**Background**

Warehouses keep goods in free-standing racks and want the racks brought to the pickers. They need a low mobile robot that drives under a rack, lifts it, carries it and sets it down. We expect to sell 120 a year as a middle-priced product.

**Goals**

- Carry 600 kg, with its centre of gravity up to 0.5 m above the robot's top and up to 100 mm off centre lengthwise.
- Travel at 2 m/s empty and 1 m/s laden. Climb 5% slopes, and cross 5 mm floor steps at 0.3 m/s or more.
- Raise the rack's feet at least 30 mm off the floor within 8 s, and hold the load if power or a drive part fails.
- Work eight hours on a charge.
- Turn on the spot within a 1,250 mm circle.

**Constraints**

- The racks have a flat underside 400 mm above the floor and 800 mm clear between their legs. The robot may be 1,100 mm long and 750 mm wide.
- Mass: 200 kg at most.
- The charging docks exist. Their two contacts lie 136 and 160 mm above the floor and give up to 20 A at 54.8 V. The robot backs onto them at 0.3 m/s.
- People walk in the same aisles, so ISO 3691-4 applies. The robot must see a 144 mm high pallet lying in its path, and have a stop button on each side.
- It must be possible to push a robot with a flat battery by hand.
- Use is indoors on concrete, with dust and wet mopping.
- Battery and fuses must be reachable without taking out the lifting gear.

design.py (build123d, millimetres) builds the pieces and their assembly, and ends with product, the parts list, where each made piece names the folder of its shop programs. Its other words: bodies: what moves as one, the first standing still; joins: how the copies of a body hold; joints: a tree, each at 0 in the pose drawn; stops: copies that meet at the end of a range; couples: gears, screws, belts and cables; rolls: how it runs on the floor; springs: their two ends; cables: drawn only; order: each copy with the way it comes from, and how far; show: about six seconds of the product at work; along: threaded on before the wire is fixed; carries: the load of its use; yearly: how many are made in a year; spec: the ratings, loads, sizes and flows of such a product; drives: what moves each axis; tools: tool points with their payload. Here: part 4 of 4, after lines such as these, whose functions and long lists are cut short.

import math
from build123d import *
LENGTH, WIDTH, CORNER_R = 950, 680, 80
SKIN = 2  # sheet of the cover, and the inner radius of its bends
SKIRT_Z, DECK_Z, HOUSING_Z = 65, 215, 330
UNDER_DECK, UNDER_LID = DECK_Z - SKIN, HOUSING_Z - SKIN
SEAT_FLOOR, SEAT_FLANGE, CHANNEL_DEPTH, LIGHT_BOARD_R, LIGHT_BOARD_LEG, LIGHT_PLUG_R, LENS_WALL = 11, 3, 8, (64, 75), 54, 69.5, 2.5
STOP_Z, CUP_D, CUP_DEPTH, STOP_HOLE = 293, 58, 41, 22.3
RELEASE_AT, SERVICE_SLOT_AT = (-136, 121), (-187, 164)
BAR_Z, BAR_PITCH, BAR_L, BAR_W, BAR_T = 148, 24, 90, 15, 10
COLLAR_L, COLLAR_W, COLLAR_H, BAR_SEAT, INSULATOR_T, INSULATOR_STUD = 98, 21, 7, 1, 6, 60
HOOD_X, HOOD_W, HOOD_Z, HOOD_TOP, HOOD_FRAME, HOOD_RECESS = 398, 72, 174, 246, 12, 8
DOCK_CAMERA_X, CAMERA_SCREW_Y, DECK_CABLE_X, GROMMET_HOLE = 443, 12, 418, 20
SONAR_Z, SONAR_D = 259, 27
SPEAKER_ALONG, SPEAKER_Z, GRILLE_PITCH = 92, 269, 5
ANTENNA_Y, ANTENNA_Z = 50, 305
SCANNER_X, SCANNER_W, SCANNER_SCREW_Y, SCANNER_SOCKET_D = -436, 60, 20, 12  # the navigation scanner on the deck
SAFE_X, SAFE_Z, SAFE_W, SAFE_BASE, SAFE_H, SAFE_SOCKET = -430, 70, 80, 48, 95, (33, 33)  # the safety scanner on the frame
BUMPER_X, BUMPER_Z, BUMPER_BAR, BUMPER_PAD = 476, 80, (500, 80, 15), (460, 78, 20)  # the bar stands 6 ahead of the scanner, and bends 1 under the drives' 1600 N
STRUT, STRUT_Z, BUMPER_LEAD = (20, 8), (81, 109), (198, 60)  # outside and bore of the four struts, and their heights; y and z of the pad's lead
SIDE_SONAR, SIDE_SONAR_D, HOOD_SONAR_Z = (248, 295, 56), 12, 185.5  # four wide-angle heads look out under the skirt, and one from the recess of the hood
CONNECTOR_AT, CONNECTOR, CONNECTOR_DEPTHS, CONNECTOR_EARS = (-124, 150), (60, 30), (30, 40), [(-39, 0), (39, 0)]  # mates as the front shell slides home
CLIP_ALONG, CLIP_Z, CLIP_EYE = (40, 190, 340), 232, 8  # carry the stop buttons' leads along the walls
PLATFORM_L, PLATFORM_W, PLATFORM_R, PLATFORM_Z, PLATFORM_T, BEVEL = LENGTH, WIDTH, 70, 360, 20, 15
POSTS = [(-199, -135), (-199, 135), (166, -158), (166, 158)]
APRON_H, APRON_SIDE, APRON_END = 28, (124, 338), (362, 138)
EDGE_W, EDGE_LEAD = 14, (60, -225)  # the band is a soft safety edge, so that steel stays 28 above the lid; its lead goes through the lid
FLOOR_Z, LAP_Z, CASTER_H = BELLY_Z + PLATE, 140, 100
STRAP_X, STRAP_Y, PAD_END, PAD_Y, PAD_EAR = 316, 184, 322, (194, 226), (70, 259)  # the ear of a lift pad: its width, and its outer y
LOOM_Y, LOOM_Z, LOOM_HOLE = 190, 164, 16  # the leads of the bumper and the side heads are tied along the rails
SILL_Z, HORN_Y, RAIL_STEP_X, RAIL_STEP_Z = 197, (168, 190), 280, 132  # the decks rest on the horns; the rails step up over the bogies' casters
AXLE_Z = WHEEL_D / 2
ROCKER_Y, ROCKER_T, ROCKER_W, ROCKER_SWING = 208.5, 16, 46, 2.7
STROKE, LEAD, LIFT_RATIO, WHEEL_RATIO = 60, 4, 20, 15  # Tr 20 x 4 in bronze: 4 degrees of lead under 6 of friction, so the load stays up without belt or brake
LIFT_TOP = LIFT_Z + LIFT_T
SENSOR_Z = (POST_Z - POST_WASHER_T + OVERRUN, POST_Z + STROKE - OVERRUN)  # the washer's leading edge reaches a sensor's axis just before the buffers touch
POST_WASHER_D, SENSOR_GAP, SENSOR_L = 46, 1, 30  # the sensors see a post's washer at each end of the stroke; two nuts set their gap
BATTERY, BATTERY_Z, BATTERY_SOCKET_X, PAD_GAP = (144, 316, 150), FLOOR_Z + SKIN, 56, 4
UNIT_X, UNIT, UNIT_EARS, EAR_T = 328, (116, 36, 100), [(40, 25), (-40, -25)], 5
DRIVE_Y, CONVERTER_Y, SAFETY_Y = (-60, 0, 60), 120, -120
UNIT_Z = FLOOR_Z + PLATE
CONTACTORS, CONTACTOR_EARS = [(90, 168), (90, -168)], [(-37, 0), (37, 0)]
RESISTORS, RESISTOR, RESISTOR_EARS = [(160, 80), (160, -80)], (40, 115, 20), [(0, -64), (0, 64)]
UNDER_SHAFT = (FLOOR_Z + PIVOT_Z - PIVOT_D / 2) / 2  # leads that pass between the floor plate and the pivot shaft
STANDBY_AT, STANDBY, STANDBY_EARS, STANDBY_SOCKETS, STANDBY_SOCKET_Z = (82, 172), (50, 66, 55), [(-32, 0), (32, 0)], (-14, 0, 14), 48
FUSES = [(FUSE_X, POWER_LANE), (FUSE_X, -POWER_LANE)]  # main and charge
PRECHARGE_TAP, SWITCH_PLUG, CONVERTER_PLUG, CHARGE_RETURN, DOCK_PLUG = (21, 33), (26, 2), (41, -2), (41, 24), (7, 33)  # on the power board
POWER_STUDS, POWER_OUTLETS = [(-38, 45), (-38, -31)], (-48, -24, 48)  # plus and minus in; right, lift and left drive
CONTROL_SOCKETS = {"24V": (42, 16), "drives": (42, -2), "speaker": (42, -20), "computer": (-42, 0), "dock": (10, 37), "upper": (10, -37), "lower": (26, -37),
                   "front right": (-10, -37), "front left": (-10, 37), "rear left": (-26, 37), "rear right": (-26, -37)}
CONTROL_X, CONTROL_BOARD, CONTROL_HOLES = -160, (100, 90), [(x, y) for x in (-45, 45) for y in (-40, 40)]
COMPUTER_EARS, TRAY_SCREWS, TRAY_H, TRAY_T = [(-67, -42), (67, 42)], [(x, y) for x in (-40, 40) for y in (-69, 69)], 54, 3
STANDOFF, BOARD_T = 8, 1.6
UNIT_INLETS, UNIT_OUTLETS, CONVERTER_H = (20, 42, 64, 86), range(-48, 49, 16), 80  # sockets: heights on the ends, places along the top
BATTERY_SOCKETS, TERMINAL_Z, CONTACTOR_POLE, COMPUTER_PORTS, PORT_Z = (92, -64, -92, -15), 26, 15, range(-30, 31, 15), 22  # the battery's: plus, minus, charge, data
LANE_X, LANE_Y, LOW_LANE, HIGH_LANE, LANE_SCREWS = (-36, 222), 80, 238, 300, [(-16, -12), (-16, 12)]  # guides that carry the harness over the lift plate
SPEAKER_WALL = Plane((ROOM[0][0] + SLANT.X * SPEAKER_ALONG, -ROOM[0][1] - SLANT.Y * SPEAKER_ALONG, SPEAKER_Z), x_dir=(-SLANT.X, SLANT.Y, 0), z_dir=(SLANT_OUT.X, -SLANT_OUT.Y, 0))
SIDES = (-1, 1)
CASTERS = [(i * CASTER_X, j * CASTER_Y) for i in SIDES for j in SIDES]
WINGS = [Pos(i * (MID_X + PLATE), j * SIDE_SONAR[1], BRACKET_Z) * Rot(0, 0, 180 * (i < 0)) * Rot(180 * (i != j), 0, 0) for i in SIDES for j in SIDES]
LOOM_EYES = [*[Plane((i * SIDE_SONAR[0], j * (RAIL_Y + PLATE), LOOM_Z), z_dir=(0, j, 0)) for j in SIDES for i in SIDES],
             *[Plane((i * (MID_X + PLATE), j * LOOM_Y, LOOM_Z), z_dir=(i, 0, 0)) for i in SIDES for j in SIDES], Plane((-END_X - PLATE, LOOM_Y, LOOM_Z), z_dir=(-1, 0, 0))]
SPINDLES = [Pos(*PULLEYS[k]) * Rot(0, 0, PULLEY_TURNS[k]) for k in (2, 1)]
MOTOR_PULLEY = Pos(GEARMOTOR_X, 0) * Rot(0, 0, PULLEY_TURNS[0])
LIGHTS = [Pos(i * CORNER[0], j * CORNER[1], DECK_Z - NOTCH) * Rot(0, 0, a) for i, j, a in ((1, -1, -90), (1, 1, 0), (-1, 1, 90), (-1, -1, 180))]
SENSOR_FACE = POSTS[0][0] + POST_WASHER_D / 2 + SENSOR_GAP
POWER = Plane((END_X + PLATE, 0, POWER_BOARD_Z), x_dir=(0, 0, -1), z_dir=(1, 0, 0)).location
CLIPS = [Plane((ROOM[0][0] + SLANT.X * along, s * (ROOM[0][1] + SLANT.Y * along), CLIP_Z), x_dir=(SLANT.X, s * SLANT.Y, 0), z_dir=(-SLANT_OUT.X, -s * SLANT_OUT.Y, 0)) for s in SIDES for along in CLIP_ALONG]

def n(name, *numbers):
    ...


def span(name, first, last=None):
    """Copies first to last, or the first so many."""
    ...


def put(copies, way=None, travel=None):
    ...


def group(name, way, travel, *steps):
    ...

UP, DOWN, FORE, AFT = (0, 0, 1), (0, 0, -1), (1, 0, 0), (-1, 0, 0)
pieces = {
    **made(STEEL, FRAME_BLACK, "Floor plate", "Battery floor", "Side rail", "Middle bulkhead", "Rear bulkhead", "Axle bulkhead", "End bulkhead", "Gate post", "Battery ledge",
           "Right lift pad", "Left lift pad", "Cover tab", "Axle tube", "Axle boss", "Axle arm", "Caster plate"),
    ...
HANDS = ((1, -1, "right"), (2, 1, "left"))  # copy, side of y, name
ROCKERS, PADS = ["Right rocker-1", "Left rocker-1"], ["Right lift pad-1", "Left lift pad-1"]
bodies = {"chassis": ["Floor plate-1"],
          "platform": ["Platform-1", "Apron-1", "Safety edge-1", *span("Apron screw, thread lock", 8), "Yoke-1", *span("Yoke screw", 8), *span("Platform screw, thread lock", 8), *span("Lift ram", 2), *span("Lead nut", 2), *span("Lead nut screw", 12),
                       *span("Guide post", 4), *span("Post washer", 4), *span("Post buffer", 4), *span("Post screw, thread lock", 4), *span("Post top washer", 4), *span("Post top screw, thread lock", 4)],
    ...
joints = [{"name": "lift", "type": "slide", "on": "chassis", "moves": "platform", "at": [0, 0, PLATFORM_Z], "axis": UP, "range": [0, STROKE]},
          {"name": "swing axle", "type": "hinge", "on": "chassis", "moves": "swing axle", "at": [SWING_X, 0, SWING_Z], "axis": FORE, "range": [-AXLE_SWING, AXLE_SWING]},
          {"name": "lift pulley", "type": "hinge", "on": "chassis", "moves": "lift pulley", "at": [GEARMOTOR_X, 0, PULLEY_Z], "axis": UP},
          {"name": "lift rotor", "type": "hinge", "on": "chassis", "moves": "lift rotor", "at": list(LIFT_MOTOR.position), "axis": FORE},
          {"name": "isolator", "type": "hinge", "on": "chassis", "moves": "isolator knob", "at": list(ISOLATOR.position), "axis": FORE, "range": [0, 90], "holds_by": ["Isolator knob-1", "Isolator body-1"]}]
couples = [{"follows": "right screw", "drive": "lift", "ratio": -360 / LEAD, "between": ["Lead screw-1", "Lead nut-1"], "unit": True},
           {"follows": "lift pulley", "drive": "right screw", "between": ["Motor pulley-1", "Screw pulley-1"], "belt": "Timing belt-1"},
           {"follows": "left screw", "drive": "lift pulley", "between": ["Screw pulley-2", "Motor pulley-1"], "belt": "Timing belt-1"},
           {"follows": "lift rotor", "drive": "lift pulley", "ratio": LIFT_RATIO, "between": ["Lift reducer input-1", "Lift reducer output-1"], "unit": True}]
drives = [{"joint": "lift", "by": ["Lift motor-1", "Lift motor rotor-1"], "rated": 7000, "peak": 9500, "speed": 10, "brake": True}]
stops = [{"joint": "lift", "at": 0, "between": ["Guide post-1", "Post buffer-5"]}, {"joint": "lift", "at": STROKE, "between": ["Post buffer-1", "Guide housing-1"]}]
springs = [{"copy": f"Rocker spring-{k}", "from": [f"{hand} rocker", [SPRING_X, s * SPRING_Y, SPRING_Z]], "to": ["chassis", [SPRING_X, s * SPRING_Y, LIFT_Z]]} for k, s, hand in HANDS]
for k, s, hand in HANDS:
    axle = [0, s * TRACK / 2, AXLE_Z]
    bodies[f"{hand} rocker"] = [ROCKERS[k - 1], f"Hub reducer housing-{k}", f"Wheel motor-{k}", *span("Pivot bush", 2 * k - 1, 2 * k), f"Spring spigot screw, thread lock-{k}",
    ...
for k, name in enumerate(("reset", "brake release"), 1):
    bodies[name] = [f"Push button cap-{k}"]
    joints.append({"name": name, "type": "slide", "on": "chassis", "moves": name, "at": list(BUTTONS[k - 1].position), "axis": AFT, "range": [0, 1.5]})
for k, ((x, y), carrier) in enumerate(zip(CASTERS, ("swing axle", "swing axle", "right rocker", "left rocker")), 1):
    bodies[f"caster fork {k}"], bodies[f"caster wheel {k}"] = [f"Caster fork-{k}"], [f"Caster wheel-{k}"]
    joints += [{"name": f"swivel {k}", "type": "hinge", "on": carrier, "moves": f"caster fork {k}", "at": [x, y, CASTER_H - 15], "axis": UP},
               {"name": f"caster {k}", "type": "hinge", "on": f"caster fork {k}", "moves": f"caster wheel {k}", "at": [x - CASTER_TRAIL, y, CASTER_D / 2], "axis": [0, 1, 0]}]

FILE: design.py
# MIG fillet welds on the frame and the swing axle; TIG seams, ground flush, on the two shells; capacitor-discharge welds on the studs.
welds = [*[("Floor plate-1", other) for other in [*span("Side rail", 2), "Axle bulkhead-1", "End bulkhead-1", "Splash guard-1"]],
         *[("Battery floor-1", other) for other in ["Rear bulkhead-1", *span("Gate post", 2), "Battery tray-1"]],
         *[(f"Side rail-{k}", other) for k in (1, 2) for other in ("Middle bulkhead-1", "Rear bulkhead-1", "Axle bulkhead-1", "End bulkhead-1", f"Gate post-{k}", PADS[k - 1])],
         *[("Tunnel roof-1", other) for other in ("Rear bulkhead-1", "Axle bulkhead-1", *span("Side rail", 2))],
         *[(f"Battery ledge-{k}", other) for k in (1, 2) for other in ("Rear bulkhead-1", f"Gate post-{k}")],
         *zip(span("Cover tab", 4), ["Middle bulkhead-1"] * 2 + ["Rear bulkhead-1"] * 2),
         *[("Axle tube-1", other) for other in ("Axle boss-1", *span("Axle arm", 2))], *zip(span("Axle arm", 2), span("Caster plate", 2)),
         *[(side, other) for side in span("Housing side", 2) for other in ("Front skirt-1", "Shell top-1")],
         *zip(span("Stop cup", 2), span("Housing side", 2)), ("Switch pocket-1", "Front skirt-1"), *[(strip, "Rear skirt-1") for strip in span("Seam strip", 2)],
         *[pair for end, top in (("Front", "Shell top-1"), ("Rear", "Rear shell top-1")) for pair in ((f"{end} deck-1", f"{end} skirt-1"), (f"{end} wall-1", f"{end} deck-1"), (f"{end} wall-1", top))],
         *zip(span("Weld stud", 16), ["Front deck-1"] * 4 + ["Rear deck-1"] * 4 + ["Front skirt-1"] * 8)]
presses = [*zip(span("Pivot bush", 6), [seat for seat in (*ROCKERS, "Axle boss-1") for _ in range(2)]), *zip(span("Guide bush", 8), 2 * span("Guide housing", 4))]
# The light boards lie on double-sided tape, and the battery pad is self-adhesive
glued = [*zip(span("Rocker buffer", 6), [seat for seat in (*PADS, "Tunnel roof-1") for _ in range(2)]), *zip(span("Post buffer", 8), span("Post washer", 4) + span("Guide housing", 4)),
         *[(wiper, "Housing lid-1") for wiper in span("Ram wiper", 2)], *zip(span("Light board", 4), span("Light seat", 4)),
         ("Sensor window-1", "Sensor hood-1"), ("Speaker-1", "Front wall-1"), ("Battery pad-1", "Battery strap-1"), ("Safety edge-1", "Apron-1"), ("Bumper pad-1", "Bumper bar-1"), *[(clip, "Front wall-1") for clip in span("Cable clip", 6)]]
snapped = [*zip(span("Grommet", 10), [*n("Cable guide", 1, 1, 2, 2, 3, 3, 4, 4), "Front deck-1", "Housing lid-1"]),
           *zip(span("Loom bush", 9), [*n("Side rail", 1, 1, 2, 2), *n("Rear bulkhead", 1, 1), *n("Middle bulkhead", 1, 1), "Gate post-2"])]
joins = [[*pair, how] for pairs, how in ((welds, "weld"), (presses, "press"), (glued, "glue"), (snapped, "snap"), (zip(span("Tyre", 2), span("Wheel rim", 2)), "overmould")) for pair in pairs]


def caster_steps(k):
    return [put([f"Caster top-{k}", f"Caster fork-{k}", f"Caster wheel-{k}"], DOWN, 110), put(span("Caster screw, thread lock", 4 * k - 3, 4 * k), DOWN, 100)]


def frame_steps():
    return [put("Floor plate-1"), put("Axle bulkhead-1", UP, 200), *[put(f"Side rail-{k}", (0, s, 0), 40) for k, s, _ in HANDS], put(["Middle bulkhead-1", "Rear bulkhead-1", "End bulkhead-1"], UP, 200),
            put("Tunnel roof-1", DOWN, 100), put("Battery floor-1", DOWN, 40), put(span("Gate post", 2), AFT, 40), put("Battery tray-1", UP, 200), *[put(f"Battery ledge-{k}", (0, s, 0), 160) for k, s, _ in HANDS],
            put(PADS, UP, 60), put(span("Cover tab", 4), UP, 40), put("Splash guard-1", DOWN, 20), put(span("Rocker buffer", 6), DOWN, 90),
            *[put(f"Loom bush-{k}", eye.z_dir, 30) for k, eye in enumerate(LOOM_EYES, 1)]]


def axle_steps():
    return [*group("swing axle", DOWN, 160, put("Axle tube-1"), put("Axle boss-1", FORE, 100), *[put(f"Axle arm-{k}", (0, s, 0), 30) for k, s, _ in HANDS], put(span("Caster plate", 2), DOWN, 100),
                   put("Pivot bush-5", AFT, 30), put("Pivot bush-6", FORE, 30), *caster_steps(1), *caster_steps(2)),
            put("Axle pin-1", FORE, 130), put("Keeper plate-2", UP, 140), put(span("Keeper screw", 3, 4), FORE, 30)]


def sonar_steps(k):
    i, j = (math.copysign(1, v) for v in tuple(WINGS[k - 1].position)[:2])
    return [*group(f"side head {k}", (0, j, 0), 60, put(f"Sonar bracket-{k}"), put(f"Wide-angle sensor-{k}", (0, j, 0), 30), put(f"Wide-angle sensor nut-{k}", (0, -j, 0), 30)),
            put(span("Sonar bracket screw, thread lock", 2 * k - 1, 2 * k), (i, 0, 0), 40)]


def drive_steps(k, s, hand):
    out, inward = (0, s, 0), (0, -s, 0)
    return [*group(f"{hand} drive", out, 300, put(ROCKERS[k - 1]), put(f"Pivot bush-{2 * k - 1}", inward, 30), put(f"Pivot bush-{2 * k}", out, 30),
                   put(f"Caster foot-{k}", DOWN, 80), put(span("Foot screw, thread lock", 4 * k - 3, 4 * k), UP, 50), put(f"Spring spigot screw, thread lock-{k}", UP, 40), *caster_steps(k + 2),
                   put([f"Hub reducer {part}-{k}" for part in ("housing", "input", "output")], out, 60), put(span("Reducer screw, thread lock", 8 * k - 7, 8 * k), inward, 40),
                   put([f"Wheel motor-{k}", f"Wheel motor rotor-{k}"], inward, 60), put(span("Wheel motor screw, thread lock", 4 * k - 3, 4 * k), inward, 180), put(f"Coupling set screw, thread lock-{k}", (0, 0, -s), 70),
                   *group(f"{hand} tyre", out, 70, put(f"Wheel rim-{k}"), {"put": [f"Tyre-{k}"], "in_place": "poured"}), put(span("Rim screw, thread lock", 8 * k - 7, 8 * k), out, 40)),
            put(f"Pivot washer-{k}", out, 80), put(f"Pivot screw, thread lock-{k}", out, 80),
            put(f"Rocker spring-{k}", UP, 100), put(f"Spring cap-{k}", UP, 30), put(span("Spring cap screw, thread lock", 2 * k - 1, 2 * k), UP, 50)]


def electric_steps():
    return [*group("floor camera", UP, 200, put("Camera bracket-1"), put("Floor camera-1", DOWN, 100), put(span("Sensor screw", 2), UP, 20)), put(span("Camera bracket screw, thread lock", 2), UP, 200),
            put(span("Contactor", 2) + span("Brake resistor", 2), UP, 200), put(span("Floor screw, thread lock", 8), UP, 200),
            put([*span("Standoff", 6), "Shell socket-1"], FORE, 20), put("Power board-1", FORE, 20), put(span("Board screw", 6) + span("Socket screw, thread lock", 2), FORE, 40),
            put("Heat plate-1", UP, 200), put(span("Heat plate screw", 4), UP, 200),
            put([*span("Servo drive", 3), "Converter-1", "Safety controller-1"], UP, 200), put(span("Drive screw", 10), UP, 200)]


def battery_steps():
    """The pack goes in as it is changed: level, through the gate, which the beam and the bumper then shut."""
    return [put("Battery-1", AFT, 200), *group("strap", UP, 120, put("Battery strap-1"), put("Battery pad-1", DOWN, 100)), put(span("Strap screw, thread lock", 2), UP, 120),
            *group("beam", AFT, 100, put("Scanner beam-1"), *[put([f"Battery stop-{k}", f"Battery stop stud-{k}"], FORE, 30) for k in (1, 2)],
                   put("Safety scanner-1", UP, 20), put(span("Scanner screw, thread lock", 4), DOWN, 50)), put(span("Beam screw", 4), AFT, 70),
            *group("bumper", AFT, 100, put("Bumper bar-1"), put("Bumper pad-1", AFT, 30), put(span("Bumper strut", 4), FORE, 30)), put(span("Bumper screw, thread lock", 4), AFT, 120)]


def lift_steps():
    sideways = [list((place * Pos(0, 1, 0)).position - place.position) for place in (*SPINDLES, MOTOR_PULLEY)]
    steps = [put("Lift plate-1"), put(span("Bearing housing", 2) + span("Guide housing", 4), UP, 40), put(span("Flange screw", 24), UP, 160),
             put(span("Guide bush", 4), DOWN, 40), put(span("Guide bush", 5, 8), UP, 40), put(span("Post buffer", 5, 8), UP, 20), put(span("Lid circlip", 4), UP, 40),
             *[put([f"Bearing outer ring-{k}", f"Bearing inner ring-{k}"], UP, 50) for k in range(1, 5)], put(span("Bore circlip", 2), UP, 30)]
    for k, _, hand in HANDS:
        steps += [*group(f"{hand} jack", UP, 100, put([f"Lead screw-{k}", f"Lead nut-{k}"]), put(f"Lift ram-{k}", UP, 130), put(span("Lead nut screw", 6 * k - 5, 6 * k), DOWN, 100)),
                  put(f"Nut spacer-{k}", DOWN, 60), put(f"Shaft nut-{k}", DOWN, 60), put(f"Screw pulley-{k}", DOWN, 40), put(f"Pulley set screw, thread lock-{k}", sideways[k - 1], 25)]
    steps += [put([f"Lift reducer {part}-1" for part in ("housing", "input", "output")], UP, 80), put("Motor slide-1", DOWN, 50), put(span("Lift reducer screw", 4), DOWN, 50),
              put(span("Slide washer", 4), UP, 20), put(span("Slide screw", 4), UP, 40), put(["Lift motor-1", "Lift motor rotor-1"], FORE, 60), put(span("Lift motor screw", 4), FORE, 150),
              put("Coupling set screw, thread lock-3", UP, 40), put("Motor pulley-1", DOWN, 40), put("Pulley set screw, thread lock-3", sideways[2], 25), {"put": ["Timing belt-1"], "in_place": "wound"},
              *group("tensioner", UP, 40, put("Jack screw-1"), put("Jack lock nut-1", FORE, 40), put("Tension block-1", FORE, 40)), put(span("Tension block screw", 2), UP, 40),
              *group("limits", DOWN, 40, put("Sensor bracket-1"), put(span("Limit sensor", 2), FORE, 40), put(n("Limit sensor nut", 1, 3), AFT, 20), put(n("Limit sensor nut", 2, 4), FORE, 30)), put(span("Sensor bracket screw, thread lock", 2), DOWN, 30),
              put(span("Guide post", 4), UP, 240)]
    for k in range(1, 5):
        steps += group(f"post end {k}", DOWN, 30, put(f"Post washer-{k}"), put(f"Post buffer-{k}", UP, 10))
    return [*group("lift", UP, 150, *steps, put(span("Post screw, thread lock", 4), DOWN, 40)), put(span("Lift plate screw", 8), UP, 40),
            put("Computer-1", UP, 60), put("Control tray-1", UP, 70), put([*span("Cable guide", 4), "Main fuse-1", "Charge fuse-1", "Standby battery-1"], UP, 150), put(span("Tray screw, thread lock", 18) + span("Standby screw, nylon patch", 2), UP, 150), put(span("Grommet", 8), FORE, 10),
            put(span("Standoff", 7, 10), UP, 20), put("Controller board-1", UP, 20), put(span("Board screw", 7, 10), UP, 20)]


def light_steps(first):
    """A shell's two corner lights, from copy first."""
    pair, four = (first, first + 1), (2 * first - 1, 2 * first + 2)
    return [put(span("Weld stud", *four), DOWN, 160),
            *[{"put": [f"Light seat-{k}"], "path": [[0, 0, -14], [*[-math.copysign(70, v) for v in tuple(LIGHTS[k - 1].position)[:2]], 0], [0, 0, -150]]} for k in pair],
            put(span("Stud nut", *four), DOWN, 160), put(n("Light board", *pair), UP, 40), put(n("Light lens", *pair), UP, 30), put(span("Lens screw", *four), DOWN, 160)]


def front_shell_steps():
    steps = [put("Front skirt-1"), put(n("Weld stud", 9, 10, 15, 16), AFT, 30), put(span("Weld stud", 11, 14), (0, 1, 0), 30), put("Switch pocket-1", AFT, 50)]
    for k, s, _ in HANDS:
        steps += [put(f"Housing side-{k}", (0, s, 0), 30), put(f"Stop cup-{k}", (0, -s, 0), 50)]
    steps += [put("Front deck-1", UP, 130), put("Front wall-1", UP, 130), put("Shell top-1", UP, 30), *light_steps(1),
              put("Grommet-9", UP, 10), put("Ultrasonic sensor-1", FORE, 100), put("Ultrasonic sensor nut-1", AFT, 40), put("Docking camera-1", UP, 30), put(span("Sensor screw", 5, 6), DOWN, 160),
              put("Sensor hood-1", UP, 80), put("Sensor window-1", FORE, 20), put(span("Hood screw", 2), DOWN, 160), put("Wide-angle sensor-5", FORE, 40), put("Wide-angle sensor nut-5", AFT, 30),
              put("Side grip-1", (0, 1, 0), 30), put(span("Stud nut", 11, 14), (0, 1, 0), 30), put("Contact insulator-1", AFT, 30), put(span("Stud nut", 9, 10), AFT, 30),
              put(span("Charging bar", 2), FORE, 20), put(span("Contact sleeve", 2), AFT, 20), put(span("Ring terminal", 2), AFT, 20), put(span("Bar screw", 2), AFT, 30)]
    for k, s, _ in HANDS:
        steps += [put([f"Emergency stop body-{k}", f"Emergency stop head-{k}"], (0, s, 0), 70), put(f"Emergency stop nut-{k}", (0, -s, 0), 30), put(f"Emergency stop contacts-{k}", (0, -s, 0), 30)]
    steps += [put(["Isolator body-1", "Isolator knob-1"], FORE, 60), put("Isolator nut-1", AFT, 30), put("Isolator contacts-1", AFT, 30),
              *[put([f"Push button body-{k}", f"Push button cap-{k}"], FORE, 70) for k in (1, 2)], put(span("Push button nut", 2), AFT, 40), put("Speaker-1", -SPEAKER_WALL.z_dir, 30),
              put("Shell plug-1", AFT, 30), put(span("Stud nut", 15, 16), AFT, 60), *[put(f"Cable clip-{k}", clip.z_dir, 10) for k, clip in enumerate(CLIPS, 1)]]
    return group("front shell", FORE, 560, *steps)


def rear_shell_steps():
    return group("rear shell", AFT, 500, put("Rear skirt-1"), *[put(f"Seam strip-{k}", (0, -s, 0), 20) for k, s, _ in HANDS],
                 put("Rear deck-1", UP, 130), put("Rear wall-1", UP, 130), put("Rear shell top-1", UP, 30), *light_steps(3),
                 put("Laser scanner-1", UP, 40), put(span("Sensor screw", 3, 4), DOWN, 160),
                 put(span("Antenna", 2), AFT, 30), put(span("Antenna nut", 2), FORE, 30))


# The platform comes last, so that a straight driver reaches the cover screws; in service a hexagon key does, and the shells slide off under the platform.
# The posts find their places in their bushes before their top screws are tightened.
order = [*frame_steps(), *axle_steps(), *electric_steps(), put("Pivot shaft-1", (0, -1, 0), 600),
         {"put": ["Keeper plate-1"], "path": [[0, 0, 5], [-30, 30, 0], [0, 0, 160]]}, {"put": span("Keeper screw", 2), "path": [[0, 30, 0], [-30, 0, 0], [0, 0, 160]]},
         *[step for hand in HANDS for step in drive_steps(*hand)], *[step for k in range(1, 5) for step in sonar_steps(k)], *lift_steps(),
         put("Housing lid-1", UP, 50), put(span("Lid circlip", 5, 8), UP, 40), put(span("Ram wiper", 2), UP, 30), put("Grommet-10", UP, 10), put("Yoke-1", UP, 30), put(span("Yoke screw", 8), UP, 40),
         *battery_steps(), *front_shell_steps(), *rear_shell_steps(), put(span("Cover screw, thread lock", 4), UP, 130),
         *group("platform", UP, 40, put("Platform-1"), put("Apron-1", DOWN, 40), put(span("Apron screw, thread lock", 8), DOWN, 40), put("Safety edge-1", DOWN, 40)),
         put(span("Post top washer", 4), UP, 20), put(span("Platform screw, thread lock", 8) + span("Post top screw, thread lock", 4), UP, 50)]


def cable(d, colour, *corners, ends_on="chassis", carried=0):
    """Straight runs from corner to corner, with bends of 3.5 diameters; the end and so many of the last bends move with ends_on."""
    points = [Vector(corner) for corner in corners]
    ways = [(b - a).normalized() for a, b in zip(points, points[1:])]
    through = [(points[0], ways[0])]
    for point, before, after in zip(points[1:], ways, ways[1:]):
        lead = 3.5 * d * math.tan(math.radians(before.get_angle(after) / 2))
        through += [(point - before * lead, before), (point + after * lead, after)]
    through.append((points[-1], ways[-1]))
    fixed = len(through) - 1 - 2 * carried
    return {"d": d, "finish": f"{colour} rubber", "through": [["chassis" if k < fixed else ends_on, list(p), list(way)] for k, (p, way) in enumerate(through)]}


def to_controller(socket, z=HIGH_LANE):
    """The last two corners of a lead that comes down onto a socket of the controller board."""
    x, y = CONTROL_SOCKETS[socket]
    return (CONTROL_X + x, y, z), (CONTROL_X + x, y, LIFT_TOP + TRAY_H + STANDOFF + BOARD_T)


def from_light(k):
    """The first corners of a corner light's lead, which leaves its board downward."""
    return [tuple((LIGHTS[k] * Rot(0, 0, 45) * Pos(r, 0, z)).position) for r, z in ((LIGHT_PLUG_R, -CHANNEL_DEPTH), (LIGHT_PLUG_R, -30), (35, -30), (-25, -2))]


def lead_out(socket, way, length):
    """A socket, and the corner at which its lead has come so far straight out of it."""
    return [socket, tuple(Vector(socket) + Vector(way) * length)]


def inlet(y, k, length):
    return lead_out((UNIT_X - UNIT[0] / 2 - 10, y, UNIT_Z + UNIT_INLETS[k]), AFT, length)


def outlet(y, k, length):
    return lead_out((UNIT_X + UNIT_OUTLETS[k], y, UNIT_Z + 8 + (CONVERTER_H if y == CONVERTER_Y else UNIT[2])), UP, length)


def to_unit(y, length):
    """The last two corners of a lead to a unit's socket toward the power board."""
    return lead_out((UNIT_X + UNIT[0] / 2 + 6, y, UNIT_Z + UNIT_INLETS[2 if y == SAFETY_Y else 0]), FORE, length)[::-1]


def jumper(colour, y, to, k, rise=18):
    return cable(4, colour, *outlet(y, k, rise + (UNIT[2] - CONVERTER_H) * (y == CONVERTER_Y)), *outlet(to, k, rise)[::-1])


def port(end, k, length):
    return lead_out((CONTROL_X + end * 66, COMPUTER_PORTS[k], LIFT_TOP + PORT_Z), (end, 0, 0), length)


def cell_socket(k, z):
    """A socket on the battery's top, and the corner at height z over it."""
    return [(BATTERY_SOCKET_X - STRAP_X, BATTERY_SOCKETS[k], height) for height in (BATTERY_Z + BATTERY[2] - 4, z)]


def pole(k, side):
    x, y = CONTACTORS[k]
    return x + side * CONTACTOR_POLE, y - math.copysign(28, y), POLE_Z


def from_pole(k, s):
    """From a contactor's second pole over the pivot shaft, to the way along the tub's side."""
    x = pole(k, -1)[0]
    return pole(k, -1), (x, s * 112, POLE_Z), (x, s * 112, 122), (126, s * SIDE_LANE, 99)


def on_board(x, y, over=4):
    return tuple((POWER * Pos(x, y, STANDOFF + BOARD_T + over)).position)


def connector(x, y, z):
    """A lead's last two corners onto the top or bottom of the shell's socket or plug, y from their middle."""
    return (x, CONNECTOR_AT[0] + y, z), (x, CONNECTOR_AT[0] + y, CONNECTOR_AT[1] + math.copysign(CONNECTOR[1] / 2, z - CONNECTOR_AT[1]))


def through_clips(k):
    """A stop button's lead, down from its contacts and along the wall."""
    s, clip = SIDES[k - 1], CLIPS[3 * k - 3]
    return (5, s * 260, STOP_Z - 19), (5, s * 260, CLIP_Z), *[tuple(clip.from_local_coords((along - CLIP_ALONG[0], 0, CLIP_EYE))) for along in (365, 20)], (364, s * 62, SILL_LANE)


def lane(side, z, across, *places):
    """Corners on a straight run through the guides' grommets, so far outboard of their middle."""
    return [(x, side * (LANE_Y + across), z) for x in places]


def from_side_head(i, j, z):
    """A side head's lead: up its bracket, and in through the rail at height z."""
    x, y = i * SIDE_SONAR[0], j * (SIDE_SONAR[1] - 15)
    return [(x, y, SIDE_SONAR[2] + SIDE_SONAR_D / 2), (x, y, z), *[(end * SIDE_SONAR[0], j * LOOM_Y, z) for end in (-1, 1) if i < 0]]


def to_safety(across, z):
    """The last corners of a lead that crosses the tub at height z, onto the safety controller's fourth inlet."""
    socket, corner = inlet(SAFETY_Y + across, 3, UNIT_X - UNIT[0] / 2 - 10 - SIDE_SONAR[0])
    return (*corner[:2], z), corner, socket


def from_standby(k, across, z):
    """A lead of the standby battery, as far as the grommet of the front left guide."""
    x, y, height = STANDBY_AT[0] + STANDBY_SOCKETS[k], LANE_Y + across + 14 * (z < LOW_LANE), LIFT_TOP + STANDBY_SOCKET_Z
    return (x, STANDBY_AT[1] - STANDBY[1] / 2 - 4, height), (x, y, height), *lane(1, z, across, 150 - 25 * (z < LOW_LANE), 252)


POLE_Z, RIGHT_Y, LIFT_Y, LEFT_Y = FLOOR_Z + TERMINAL_Z, *DRIVE_Y
OVER, UNDER, FUSE_Z, SIDE_LANE, SILL_LANE = HIGH_LANE + 3, HIGH_LANE - 3, LIFT_TOP + TERMINAL_Z, 148, (SILL_Z + UNDER_DECK) / 2
PLUG_SIDE = CONNECTOR_AT[0] + CONNECTOR[0] / 2

# Rails: 48 V from the battery (24 Ah; its plugs are the service disconnect) through the 60 A main fuse and Contactor-1 to the power board, which fuses the drives (30, 30 and 15 A);
#   48 V tapped ahead of Contactor-1, or the dock's 54.8 V tapped ahead of Contactor-2, each through 10 A and a diode to the isolator, for the converter and the precharge, so that the isolator drops both contactors.
#   The drives' logic, encoders and brakes run on 24 V, so the 470 ohm precharge feeds only 3 mF: 95% in 5 s, and Contactor-1 closes after that;
#   54.8 V, 20 A from the charging bars through Contactor-2 and the 30 A charge fuse; 24 V, 6 A from the converter; 24 V, 1 A from the standby battery; 5 V and 3.3 V on the controller board.
# The bars are dead until Contactor-2 closes: the controller board senses the dock's voltage on them, the computer asks the safety controller, and that wants the wheels at rest.
#   The computer reads the battery's gauge, goes to the dock at 20%, sets its load down and sleeps at 10%, and opens Contactor-2 when the pack is full.
#   With the pack flat or tripped, the dock or a hand charger on the bars starts the converter, and so the controllers and the charge.
#   The release button switches the standby battery straight onto the wheel drives' brake-release inputs, so a dead robot can be pushed for an hour; the lift stays locked.
# Wheel motors (19 A, 46 A at peak) and their brakes and encoders: Servo drive-1 and -3; each has a brake resistor that takes its 200 J of a stop if the pack is full or cut off.
#   Lift motor (10 A) and its brake and encoder: Servo drive-2.
# Stop buttons, safety scanner, bumper, the six ultrasonic sensors, safety edge and reset go to the safety controller. Every stop is a safe stop 1: the drives brake on a monitored ramp,
#   1.5 m/s2 empty (135 N a tyre, 1.3 m from 2 m/s) and 0.6 m/s2 laden (235 N, 0.8 m from 1 m/s). Forward at 0.3 m/s or less, as down every slope, it is 0.2 m/s2 (0.23 m). Torque off and the holding brakes follow at rest, 2 s later at most, and after a stop button
#   Contactor-1 drops as well. The brakes stop a moving robot only if the ramp or the supply fails.
#   The controller reads the wheels' encoders and picks the scanner's field by speed. It holds to 0.3 m/s both travel toward +x, which the sensors in the nose and the hood watch,
#   and the corners in a turn on the spot, whose circle the four side heads watch.
# Lights, speaker, limit sensors and dock sense: controller board, which commands the drives over CAN. Navigation scanner, cameras, antennas and battery gauge: computer.
# The front shell's leads end on its plug. Those to the rear shell and the scanner beam have 300 mm of slack and a plug; all run in tied looms, and are drawn taut and single
cables = [
    # Battery to the main fuse (10 mm2) and the charge fuse (6 mm2), and on to their contactors
    *[cable(d, "red", *cell_socket(k, FUSE_Z), (-185, BATTERY_SOCKETS[k], FUSE_Z), (-162, y, FUSE_Z), (x - 38, y, FUSE_Z)) for d, k, (x, y) in zip((7, 6), (0, 2), FUSES)],
    *[cable(d, "red", (x + 38, y, FUSE_Z), (pole(k, 1)[0], y, FUSE_Z), (pole(k, 1)[0], y, POLE_Z), pole(k, 1)) for d, k, (x, y) in zip((7, 6), (0, 1), FUSES)],
    # Contactor-1 and battery minus to the power board, the tap, and on to each drive (two cores of 4 mm2), the converter and the brake resistors
    cable(7, "red", *from_pole(0, 1), (428, SIDE_LANE, 99), (428, 100, 125), (420, 100, 183), on_board(*POWER_STUDS[0])),
    cable(7, "black", *cell_socket(1, 222), (-105, -64, 222), (-48, -31, 222), (-48, -31, UNDER_SHAFT), (90, -31, UNDER_SHAFT), (130, 0, UNDER_SHAFT), (190, 0, UNDER_SHAFT), (232, -30, UNDER_SHAFT), (264, -30, 72),
          (448, -30, 72), (448, -31, 183), on_board(*POWER_STUDS[1], 10)),
    cable(6, "red", *lead_out((pole(0, 1)[0], 142, POLE_Z + 7), UP, 22), (445, 143, 88), (445, 70, 105), (445, PRECHARGE_TAP[1], 124), on_board(*PRECHARGE_TAP, 10)),
    *[cable(7, "black", on_board(45, y), *to_unit(to, 29)) for y, to in zip(POWER_OUTLETS, DRIVE_Y)],
    cable(5, "red", *lead_out(on_board(*CONVERTER_PLUG, 0), FORE, 20), (432, 20, 70), *to_unit(CONVERTER_Y, 40)),
    *[cable(5, "white", *inlet(s * LEFT_Y, 0, 11), (237, s * LEFT_Y, UNDER_SHAFT), (RESISTORS[0][0] + RESISTOR[0] / 2 + 4, s * LEFT_Y, UNDER_SHAFT)) for s in SIDES],
    # Shell socket: charge plus and minus, the dock's feed to the power board (2.5 mm2), isolator, and the safety controller's loom
    cable(6, "red", *from_pole(1, -1), *connector(424, -SIDE_LANE - CONNECTOR_AT[0], 99)),
    cable(6, "black", (426, PLUG_SIDE, 141), (426, -75, 141), (440, -45, 110), (445, 24, 104), on_board(*CHARGE_RETURN, 10)),
    cable(4, "red", (418, PLUG_SIDE, 149), (418, -32, 149), (436, -5, 149), *lead_out(on_board(*DOCK_PLUG, 0), FORE, 24)[::-1]),
    cable(6, "red", *lead_out(on_board(*SWITCH_PLUG, 0), FORE, 26), (438, -40, 150), (424, -70, 158), (424, PLUG_SIDE, 158)),
    cable(6, "yellow", *connector(420, 2, 106)[::-1], to_unit(SAFETY_Y, 0)[1]),
    # Shell socket: front corner lights (two cores each), speaker and dock sense (through a 1 A line fuse) to the controller board, docking camera to the computer
    *[cable(d, "grey", *connector(420, y, SILL_LANE)[::-1], (x, CONNECTOR_AT[0] + y, SILL_LANE), (x, -LANE_Y - across, z), *lane(-1, z, across, leave), *to_controller(socket, z))
      for d, socket, y, x, z, across, leave in ((4, "front right", -18, 258, UNDER, 3, -125), (4, "front left", -10, 264, UNDER, -3, -100), (3, "dock", -2, 270, OVER, 3, -100), (3, "speaker", 6, 276, OVER, -3, -70))],
    cable(4, "blue", *connector(420, 14, SILL_LANE)[::-1], (290, -108, SILL_LANE), *lane(-1, LOW_LANE - 3, -3, 250, -58), *port(1, 0, 22)[::-1]),
    # Shell plug: charging bars, isolator, stop buttons, reset, brake release, the two ultrasonic sensors, speaker, docking camera, corner lights
    cable(6, "red", (461, -21, 160), (461, PLUG_SIDE, 160)),
    cable(6, "black", (461, -21, 136), (461, -62, 136), (459, PLUG_SIDE, 139)),
    cable(6, "red", *lead_out((415, 167, 156), UP, 38), (440, 110, 194), *connector(440, 24, 194)),
    *[cable(4, "yellow", *through_clips(k), (400, s * 62, SILL_LANE), (x, y, SILL_LANE), *connector(x, 14, SILL_LANE)) for (k, s, _), x, y in zip(HANDS, (440, 448), (-75, 40))],
    cable(3, "yellow", *lead_out((416, 219.5, 143), UP, 43), (452, 130, 186), (452, 50, 198), *connector(452, 24, 198)),
    cable(3, "yellow", *lead_out((450, RELEASE_AT[0], RELEASE_AT[1]), AFT, 12), connector(438, RELEASE_AT[0] - CONNECTOR_AT[0], 0)[1]),
    cable(3, "yellow", *lead_out((358, 0, SONAR_Z), AFT, 12), (346, 0, SILL_LANE + 4), (395, -42, SILL_LANE + 4), (456, -60, SILL_LANE + 4), *connector(456, 4, SILL_LANE + 4)),
    cable(3, "yellow", *lead_out((LENGTH / 2 - HOOD_RECESS - 15, -SIDE_SONAR_D / 2, HOOD_SONAR_Z), (0, -1, 0), 40), (449, -70, 150), (449, PLUG_SIDE, 150)),
    cable(3, "grey", (303, -124, SPEAKER_Z), (290, -108, SPEAKER_Z), (305, -108, 235), (350, -86, SILL_LANE), (425, -86, SILL_LANE), *connector(440, -4, SILL_LANE)),

    cable(4, "blue", *lead_out((433, 0, 234), AFT, 433 - DECK_CABLE_X), (DECK_CABLE_X, 0, 194), (432, -40, 200), (432, -62, 180), (466, -80, 180), *connector(466, 14, 180)),
    cable(4, "grey", *from_light(0)[:3], (425, -250, 190), *connector(450, -22, 190)),
    cable(4, "grey", *from_light(1)[:3], (425, 255, 178), (459, 150, 178), (459, 70, 200), (459, -60, 200), *connector(464, -12, 200)),
    # Motors with their brakes, then encoders; the wheels' leads hang in a bow for the rockers' travel
    *[cable(8, "orange", *inlet(s * LEFT_Y, 1, 10), (150, s * 100, 128), (90, s * (ROCKER_Y - 125), AXLE_Z), (50, s * (ROCKER_Y - 125), AXLE_Z), ends_on=f"{hand} rocker", carried=1) for _, s, hand in HANDS],
    *[cable(6, "green", *inlet(s * LEFT_Y, 2, 32), (150, s * 58, 132), (95, s * (ROCKER_Y - 150), AXLE_Z), (50, s * (ROCKER_Y - 150), AXLE_Z), ends_on=f"{hand} rocker", carried=1) for _, s, hand in HANDS],
    cable(7, "orange", *outlet(LIFT_Y, 0, 30), (302.5, -75, 215), (302.5, -75, 258), (302.5, -40, 258)),
    cable(6, "green", *outlet(LIFT_Y, 1, 30), (327.5, -70, 215), (327.5, -70, 258), (327.5, -40, 258)),
    # 24 V to the controller board and the computer, and from drive to drive to the safety controller
    cable(4, "grey", *outlet(CONVERTER_Y, 0, 150), *lane(1, UNDER, -3, 255, -60), (-90, 16, UNDER), *to_controller("24V", UNDER)),
    cable(4, "grey", *outlet(CONVERTER_Y, 1, 75), (280, 95, 209), *lane(1, LOW_LANE - 3, -3, 245, -58), *port(1, 3, 22)[::-1]),
    *[jumper("grey", *link) for link in ((CONVERTER_Y, LEFT_Y, 5), (LEFT_Y, LIFT_Y, 4), (LIFT_Y, RIGHT_Y, 5), (RIGHT_Y, SAFETY_Y, 4))],
    # CAN from drive to drive; the computer's links to the controller board, the safety controller and the battery
    cable(4, "violet", *outlet(LEFT_Y, 0, 75), *lane(1, OVER, -3, 270, -60), (-88, -2, OVER), *to_controller("drives", OVER)),
    jumper("violet", LEFT_Y, LIFT_Y, 3),
    jumper("violet", LIFT_Y, RIGHT_Y, 2),
    cable(4, "violet", *port(-1, 3, 18), (-244, 0, HIGH_LANE), *to_controller("computer")),
    cable(4, "violet", *outlet(SAFETY_Y, 0, 35), (262, -90, 215), (256, -70, 232), *lane(-1, LOW_LANE + 3, -3, 240, -55), (-64, -15, 236), port(1, 1, 0)[0]),
    cable(4, "violet", *cell_socket(3, LIFT_TOP + PORT_Z), port(-1, 1, 0)[0]),
    # Safety controller: a lead to each drive for safe stop and torque off (the wheels' also for the encoder), contactor coils and mirror contacts, safety scanner, safety edge
    jumper("yellow", SAFETY_Y, RIGHT_Y, 3),
    jumper("yellow", SAFETY_Y, LIFT_Y, 6),
    cable(4, "yellow", *outlet(SAFETY_Y, 5, 30), *outlet(LEFT_Y, 6, 30)[::-1]),
    cable(4, "yellow", *inlet(SAFETY_Y, 1, 17), (243, -95, 135), (243, 100, 135), (125, 125, 125), *lead_out((*CONTACTORS[0], 92), UP, 33)[::-1]),
    cable(4, "yellow", *inlet(SAFETY_Y, 0, 14), (236, -134, 100), (125, -125, 125), *lead_out((*CONTACTORS[1], 92), UP, 33)[::-1]),
    cable(5, "yellow", *inlet(SAFETY_Y, 2, 45), (205, -90, 142), (195, -14, 142), (120, -14, 150), (-46, -14, 150), (-46, -14, 262), (-80, 70, 256), (-245, 70, 256), (-290, 40, 202),
          *lead_out((SAFE_X + SAFE_SOCKET[0], SAFE_SOCKET[1], SAFE_Z + SAFE_BASE + 8), UP, 76)[::-1]),
    cable(4, "yellow", *outlet(SAFETY_Y, 1, 35), (290, -92, 200), (272, -83, LOW_LANE + 3), *lane(-1, LOW_LANE + 3, 3, 250, 110), (*EDGE_LEAD, LOW_LANE + 3), (*EDGE_LEAD, 345), (EDGE_LEAD[0], EDGE_W - APRON_SIDE[1], 345), ends_on="platform", carried=2),
    # Safety controller: the four side heads and the bumper, tied along the rails
    *[cable(3, "yellow", *from_side_head(i, j, z), *to_safety(across, z)) for i, j, across, z in ((1, -1, -9, LOOM_Z - 4), (-1, -1, -4.5, LOOM_Z), (1, 1, 9, LOOM_Z - 4), (-1, 1, 4.5, LOOM_Z))],
    cable(3, "yellow", (-BUMPER_X - BUMPER_BAR[2], *BUMPER_LEAD), (-420, *BUMPER_LEAD), (-420, LOOM_Y, LOOM_Z + 4), (SIDE_SONAR[0], LOOM_Y, LOOM_Z + 4), *to_safety(0, LOOM_Z + 4)),
    # Standby battery: to the release button and back, its charge from the converter, and the release to both wheel drives
    cable(4, "white", *from_standby(0, -3, LOW_LANE + 3), (270, 44, 196), (366, 44, 196), (366, -80, 196), (388, -102, SILL_LANE), *connector(420, 22, SILL_LANE)),
    cable(4, "grey", *from_standby(1, 3, LOW_LANE + 3), (300, 84, 225), *outlet(CONVERTER_Y, 2, 60)[::-1]),
    cable(4, "white", *from_standby(2, 3, LOW_LANE - 3), *outlet(LEFT_Y, 1, 55)[::-1]),
    cable(4, "white", *outlet(LEFT_Y, 2, 30), (312, -25, 180), *outlet(RIGHT_Y, 1, 20)[::-1]),
    # Computer: navigation scanner, floor camera, antennas
    cable(5, "blue", *port(-1, 2, 39), (-292, 0, 202), (-345, 0, 202), (-400, 0, 191), *lead_out((SCANNER_X, 0, DECK_Z - 5), DOWN, 19)[::-1]),
    cable(4, "blue", *port(1, 2, 24), (-46, 35, 230), (-46, 35, 153), (0, 35, 153), (0, 35, 122), (0, 19, 122)),
    *[cable(3, "black", *port(-1, k, 50), (-330, s * ANTENNA_Y, ANTENNA_Z), (-370, s * ANTENNA_Y, ANTENNA_Z)) for k, s in ((0, -1), (4, 1))],
    # Controller board: rear corner lights, limit sensors
    *[cable(4, "grey", *from_light(4 - k), (-275, s * 122, 202), (-275, s * 112, HIGH_LANE), *to_controller(f"rear {hand}")) for k, s, hand in HANDS],
    *[cable(3, "grey", *lead_out((SENSOR_FACE + SENSOR_L, POSTS[0][1], z), FORE, 14), (x, -170, z + rise), (x, -170, 290), *to_controller(end, 290)) for end, z, x, rise in zip(("lower", "upper"), SENSOR_Z, (-95, -115), (20, 0))],
]

product = {
    "name": "Latent lifting transport AMR, a mobile warehouse robot for 600 kg",
    "yearly": 120,
    "pieces": pieces,
    "bodies": bodies,
    "joins": joins,
    "joints": joints,
    "stops": stops,
    "springs": springs,
    "couples": couples,
    "drives": drives,
    "cables": cables,
    "order": order,
    "rolls": {"along": AFT, "wheels": [["right wheel", "Tyre-1"], ["left wheel", "Tyre-2"], *[[f"caster {k}", f"Caster wheel-{k}"] for k in range(1, 5)]]},
    "tools": [{"on": "Platform-1", "at": [0, 0, PLATFORM_Z + PLATFORM_T], "payload_kg": 600}],
    "carries": [{"on": ["Platform-1"], "newtons": 5900}],
    "show": [{"move": {"roll": 120, **{f"swivel {k}": math.copysign(180, y) for k, (_, y) in enumerate(CASTERS, 1)}}, "seconds": 0.8}, {"move": {"roll": 450}, "seconds": 1},
             {"move": {"lift": STROKE}, "seconds": 1.8}, {"light": True, "seconds": 0.4}, {"move": {"roll": 950}, "seconds": 1.5}, {"move": {"lift": 0}, "seconds": 1.5}],
    "spec": {"size": [BUMPER_X + BUMPER_BAR[2] + BUMPER_PAD[2] + LENGTH / 2 - SKIN + BAR_SEAT + BAR_T, WIDTH, PLATFORM_Z + PLATFORM_T], "grams": 160000,
             "volts": 48, "watts": 130, "run_hours": 8},
}
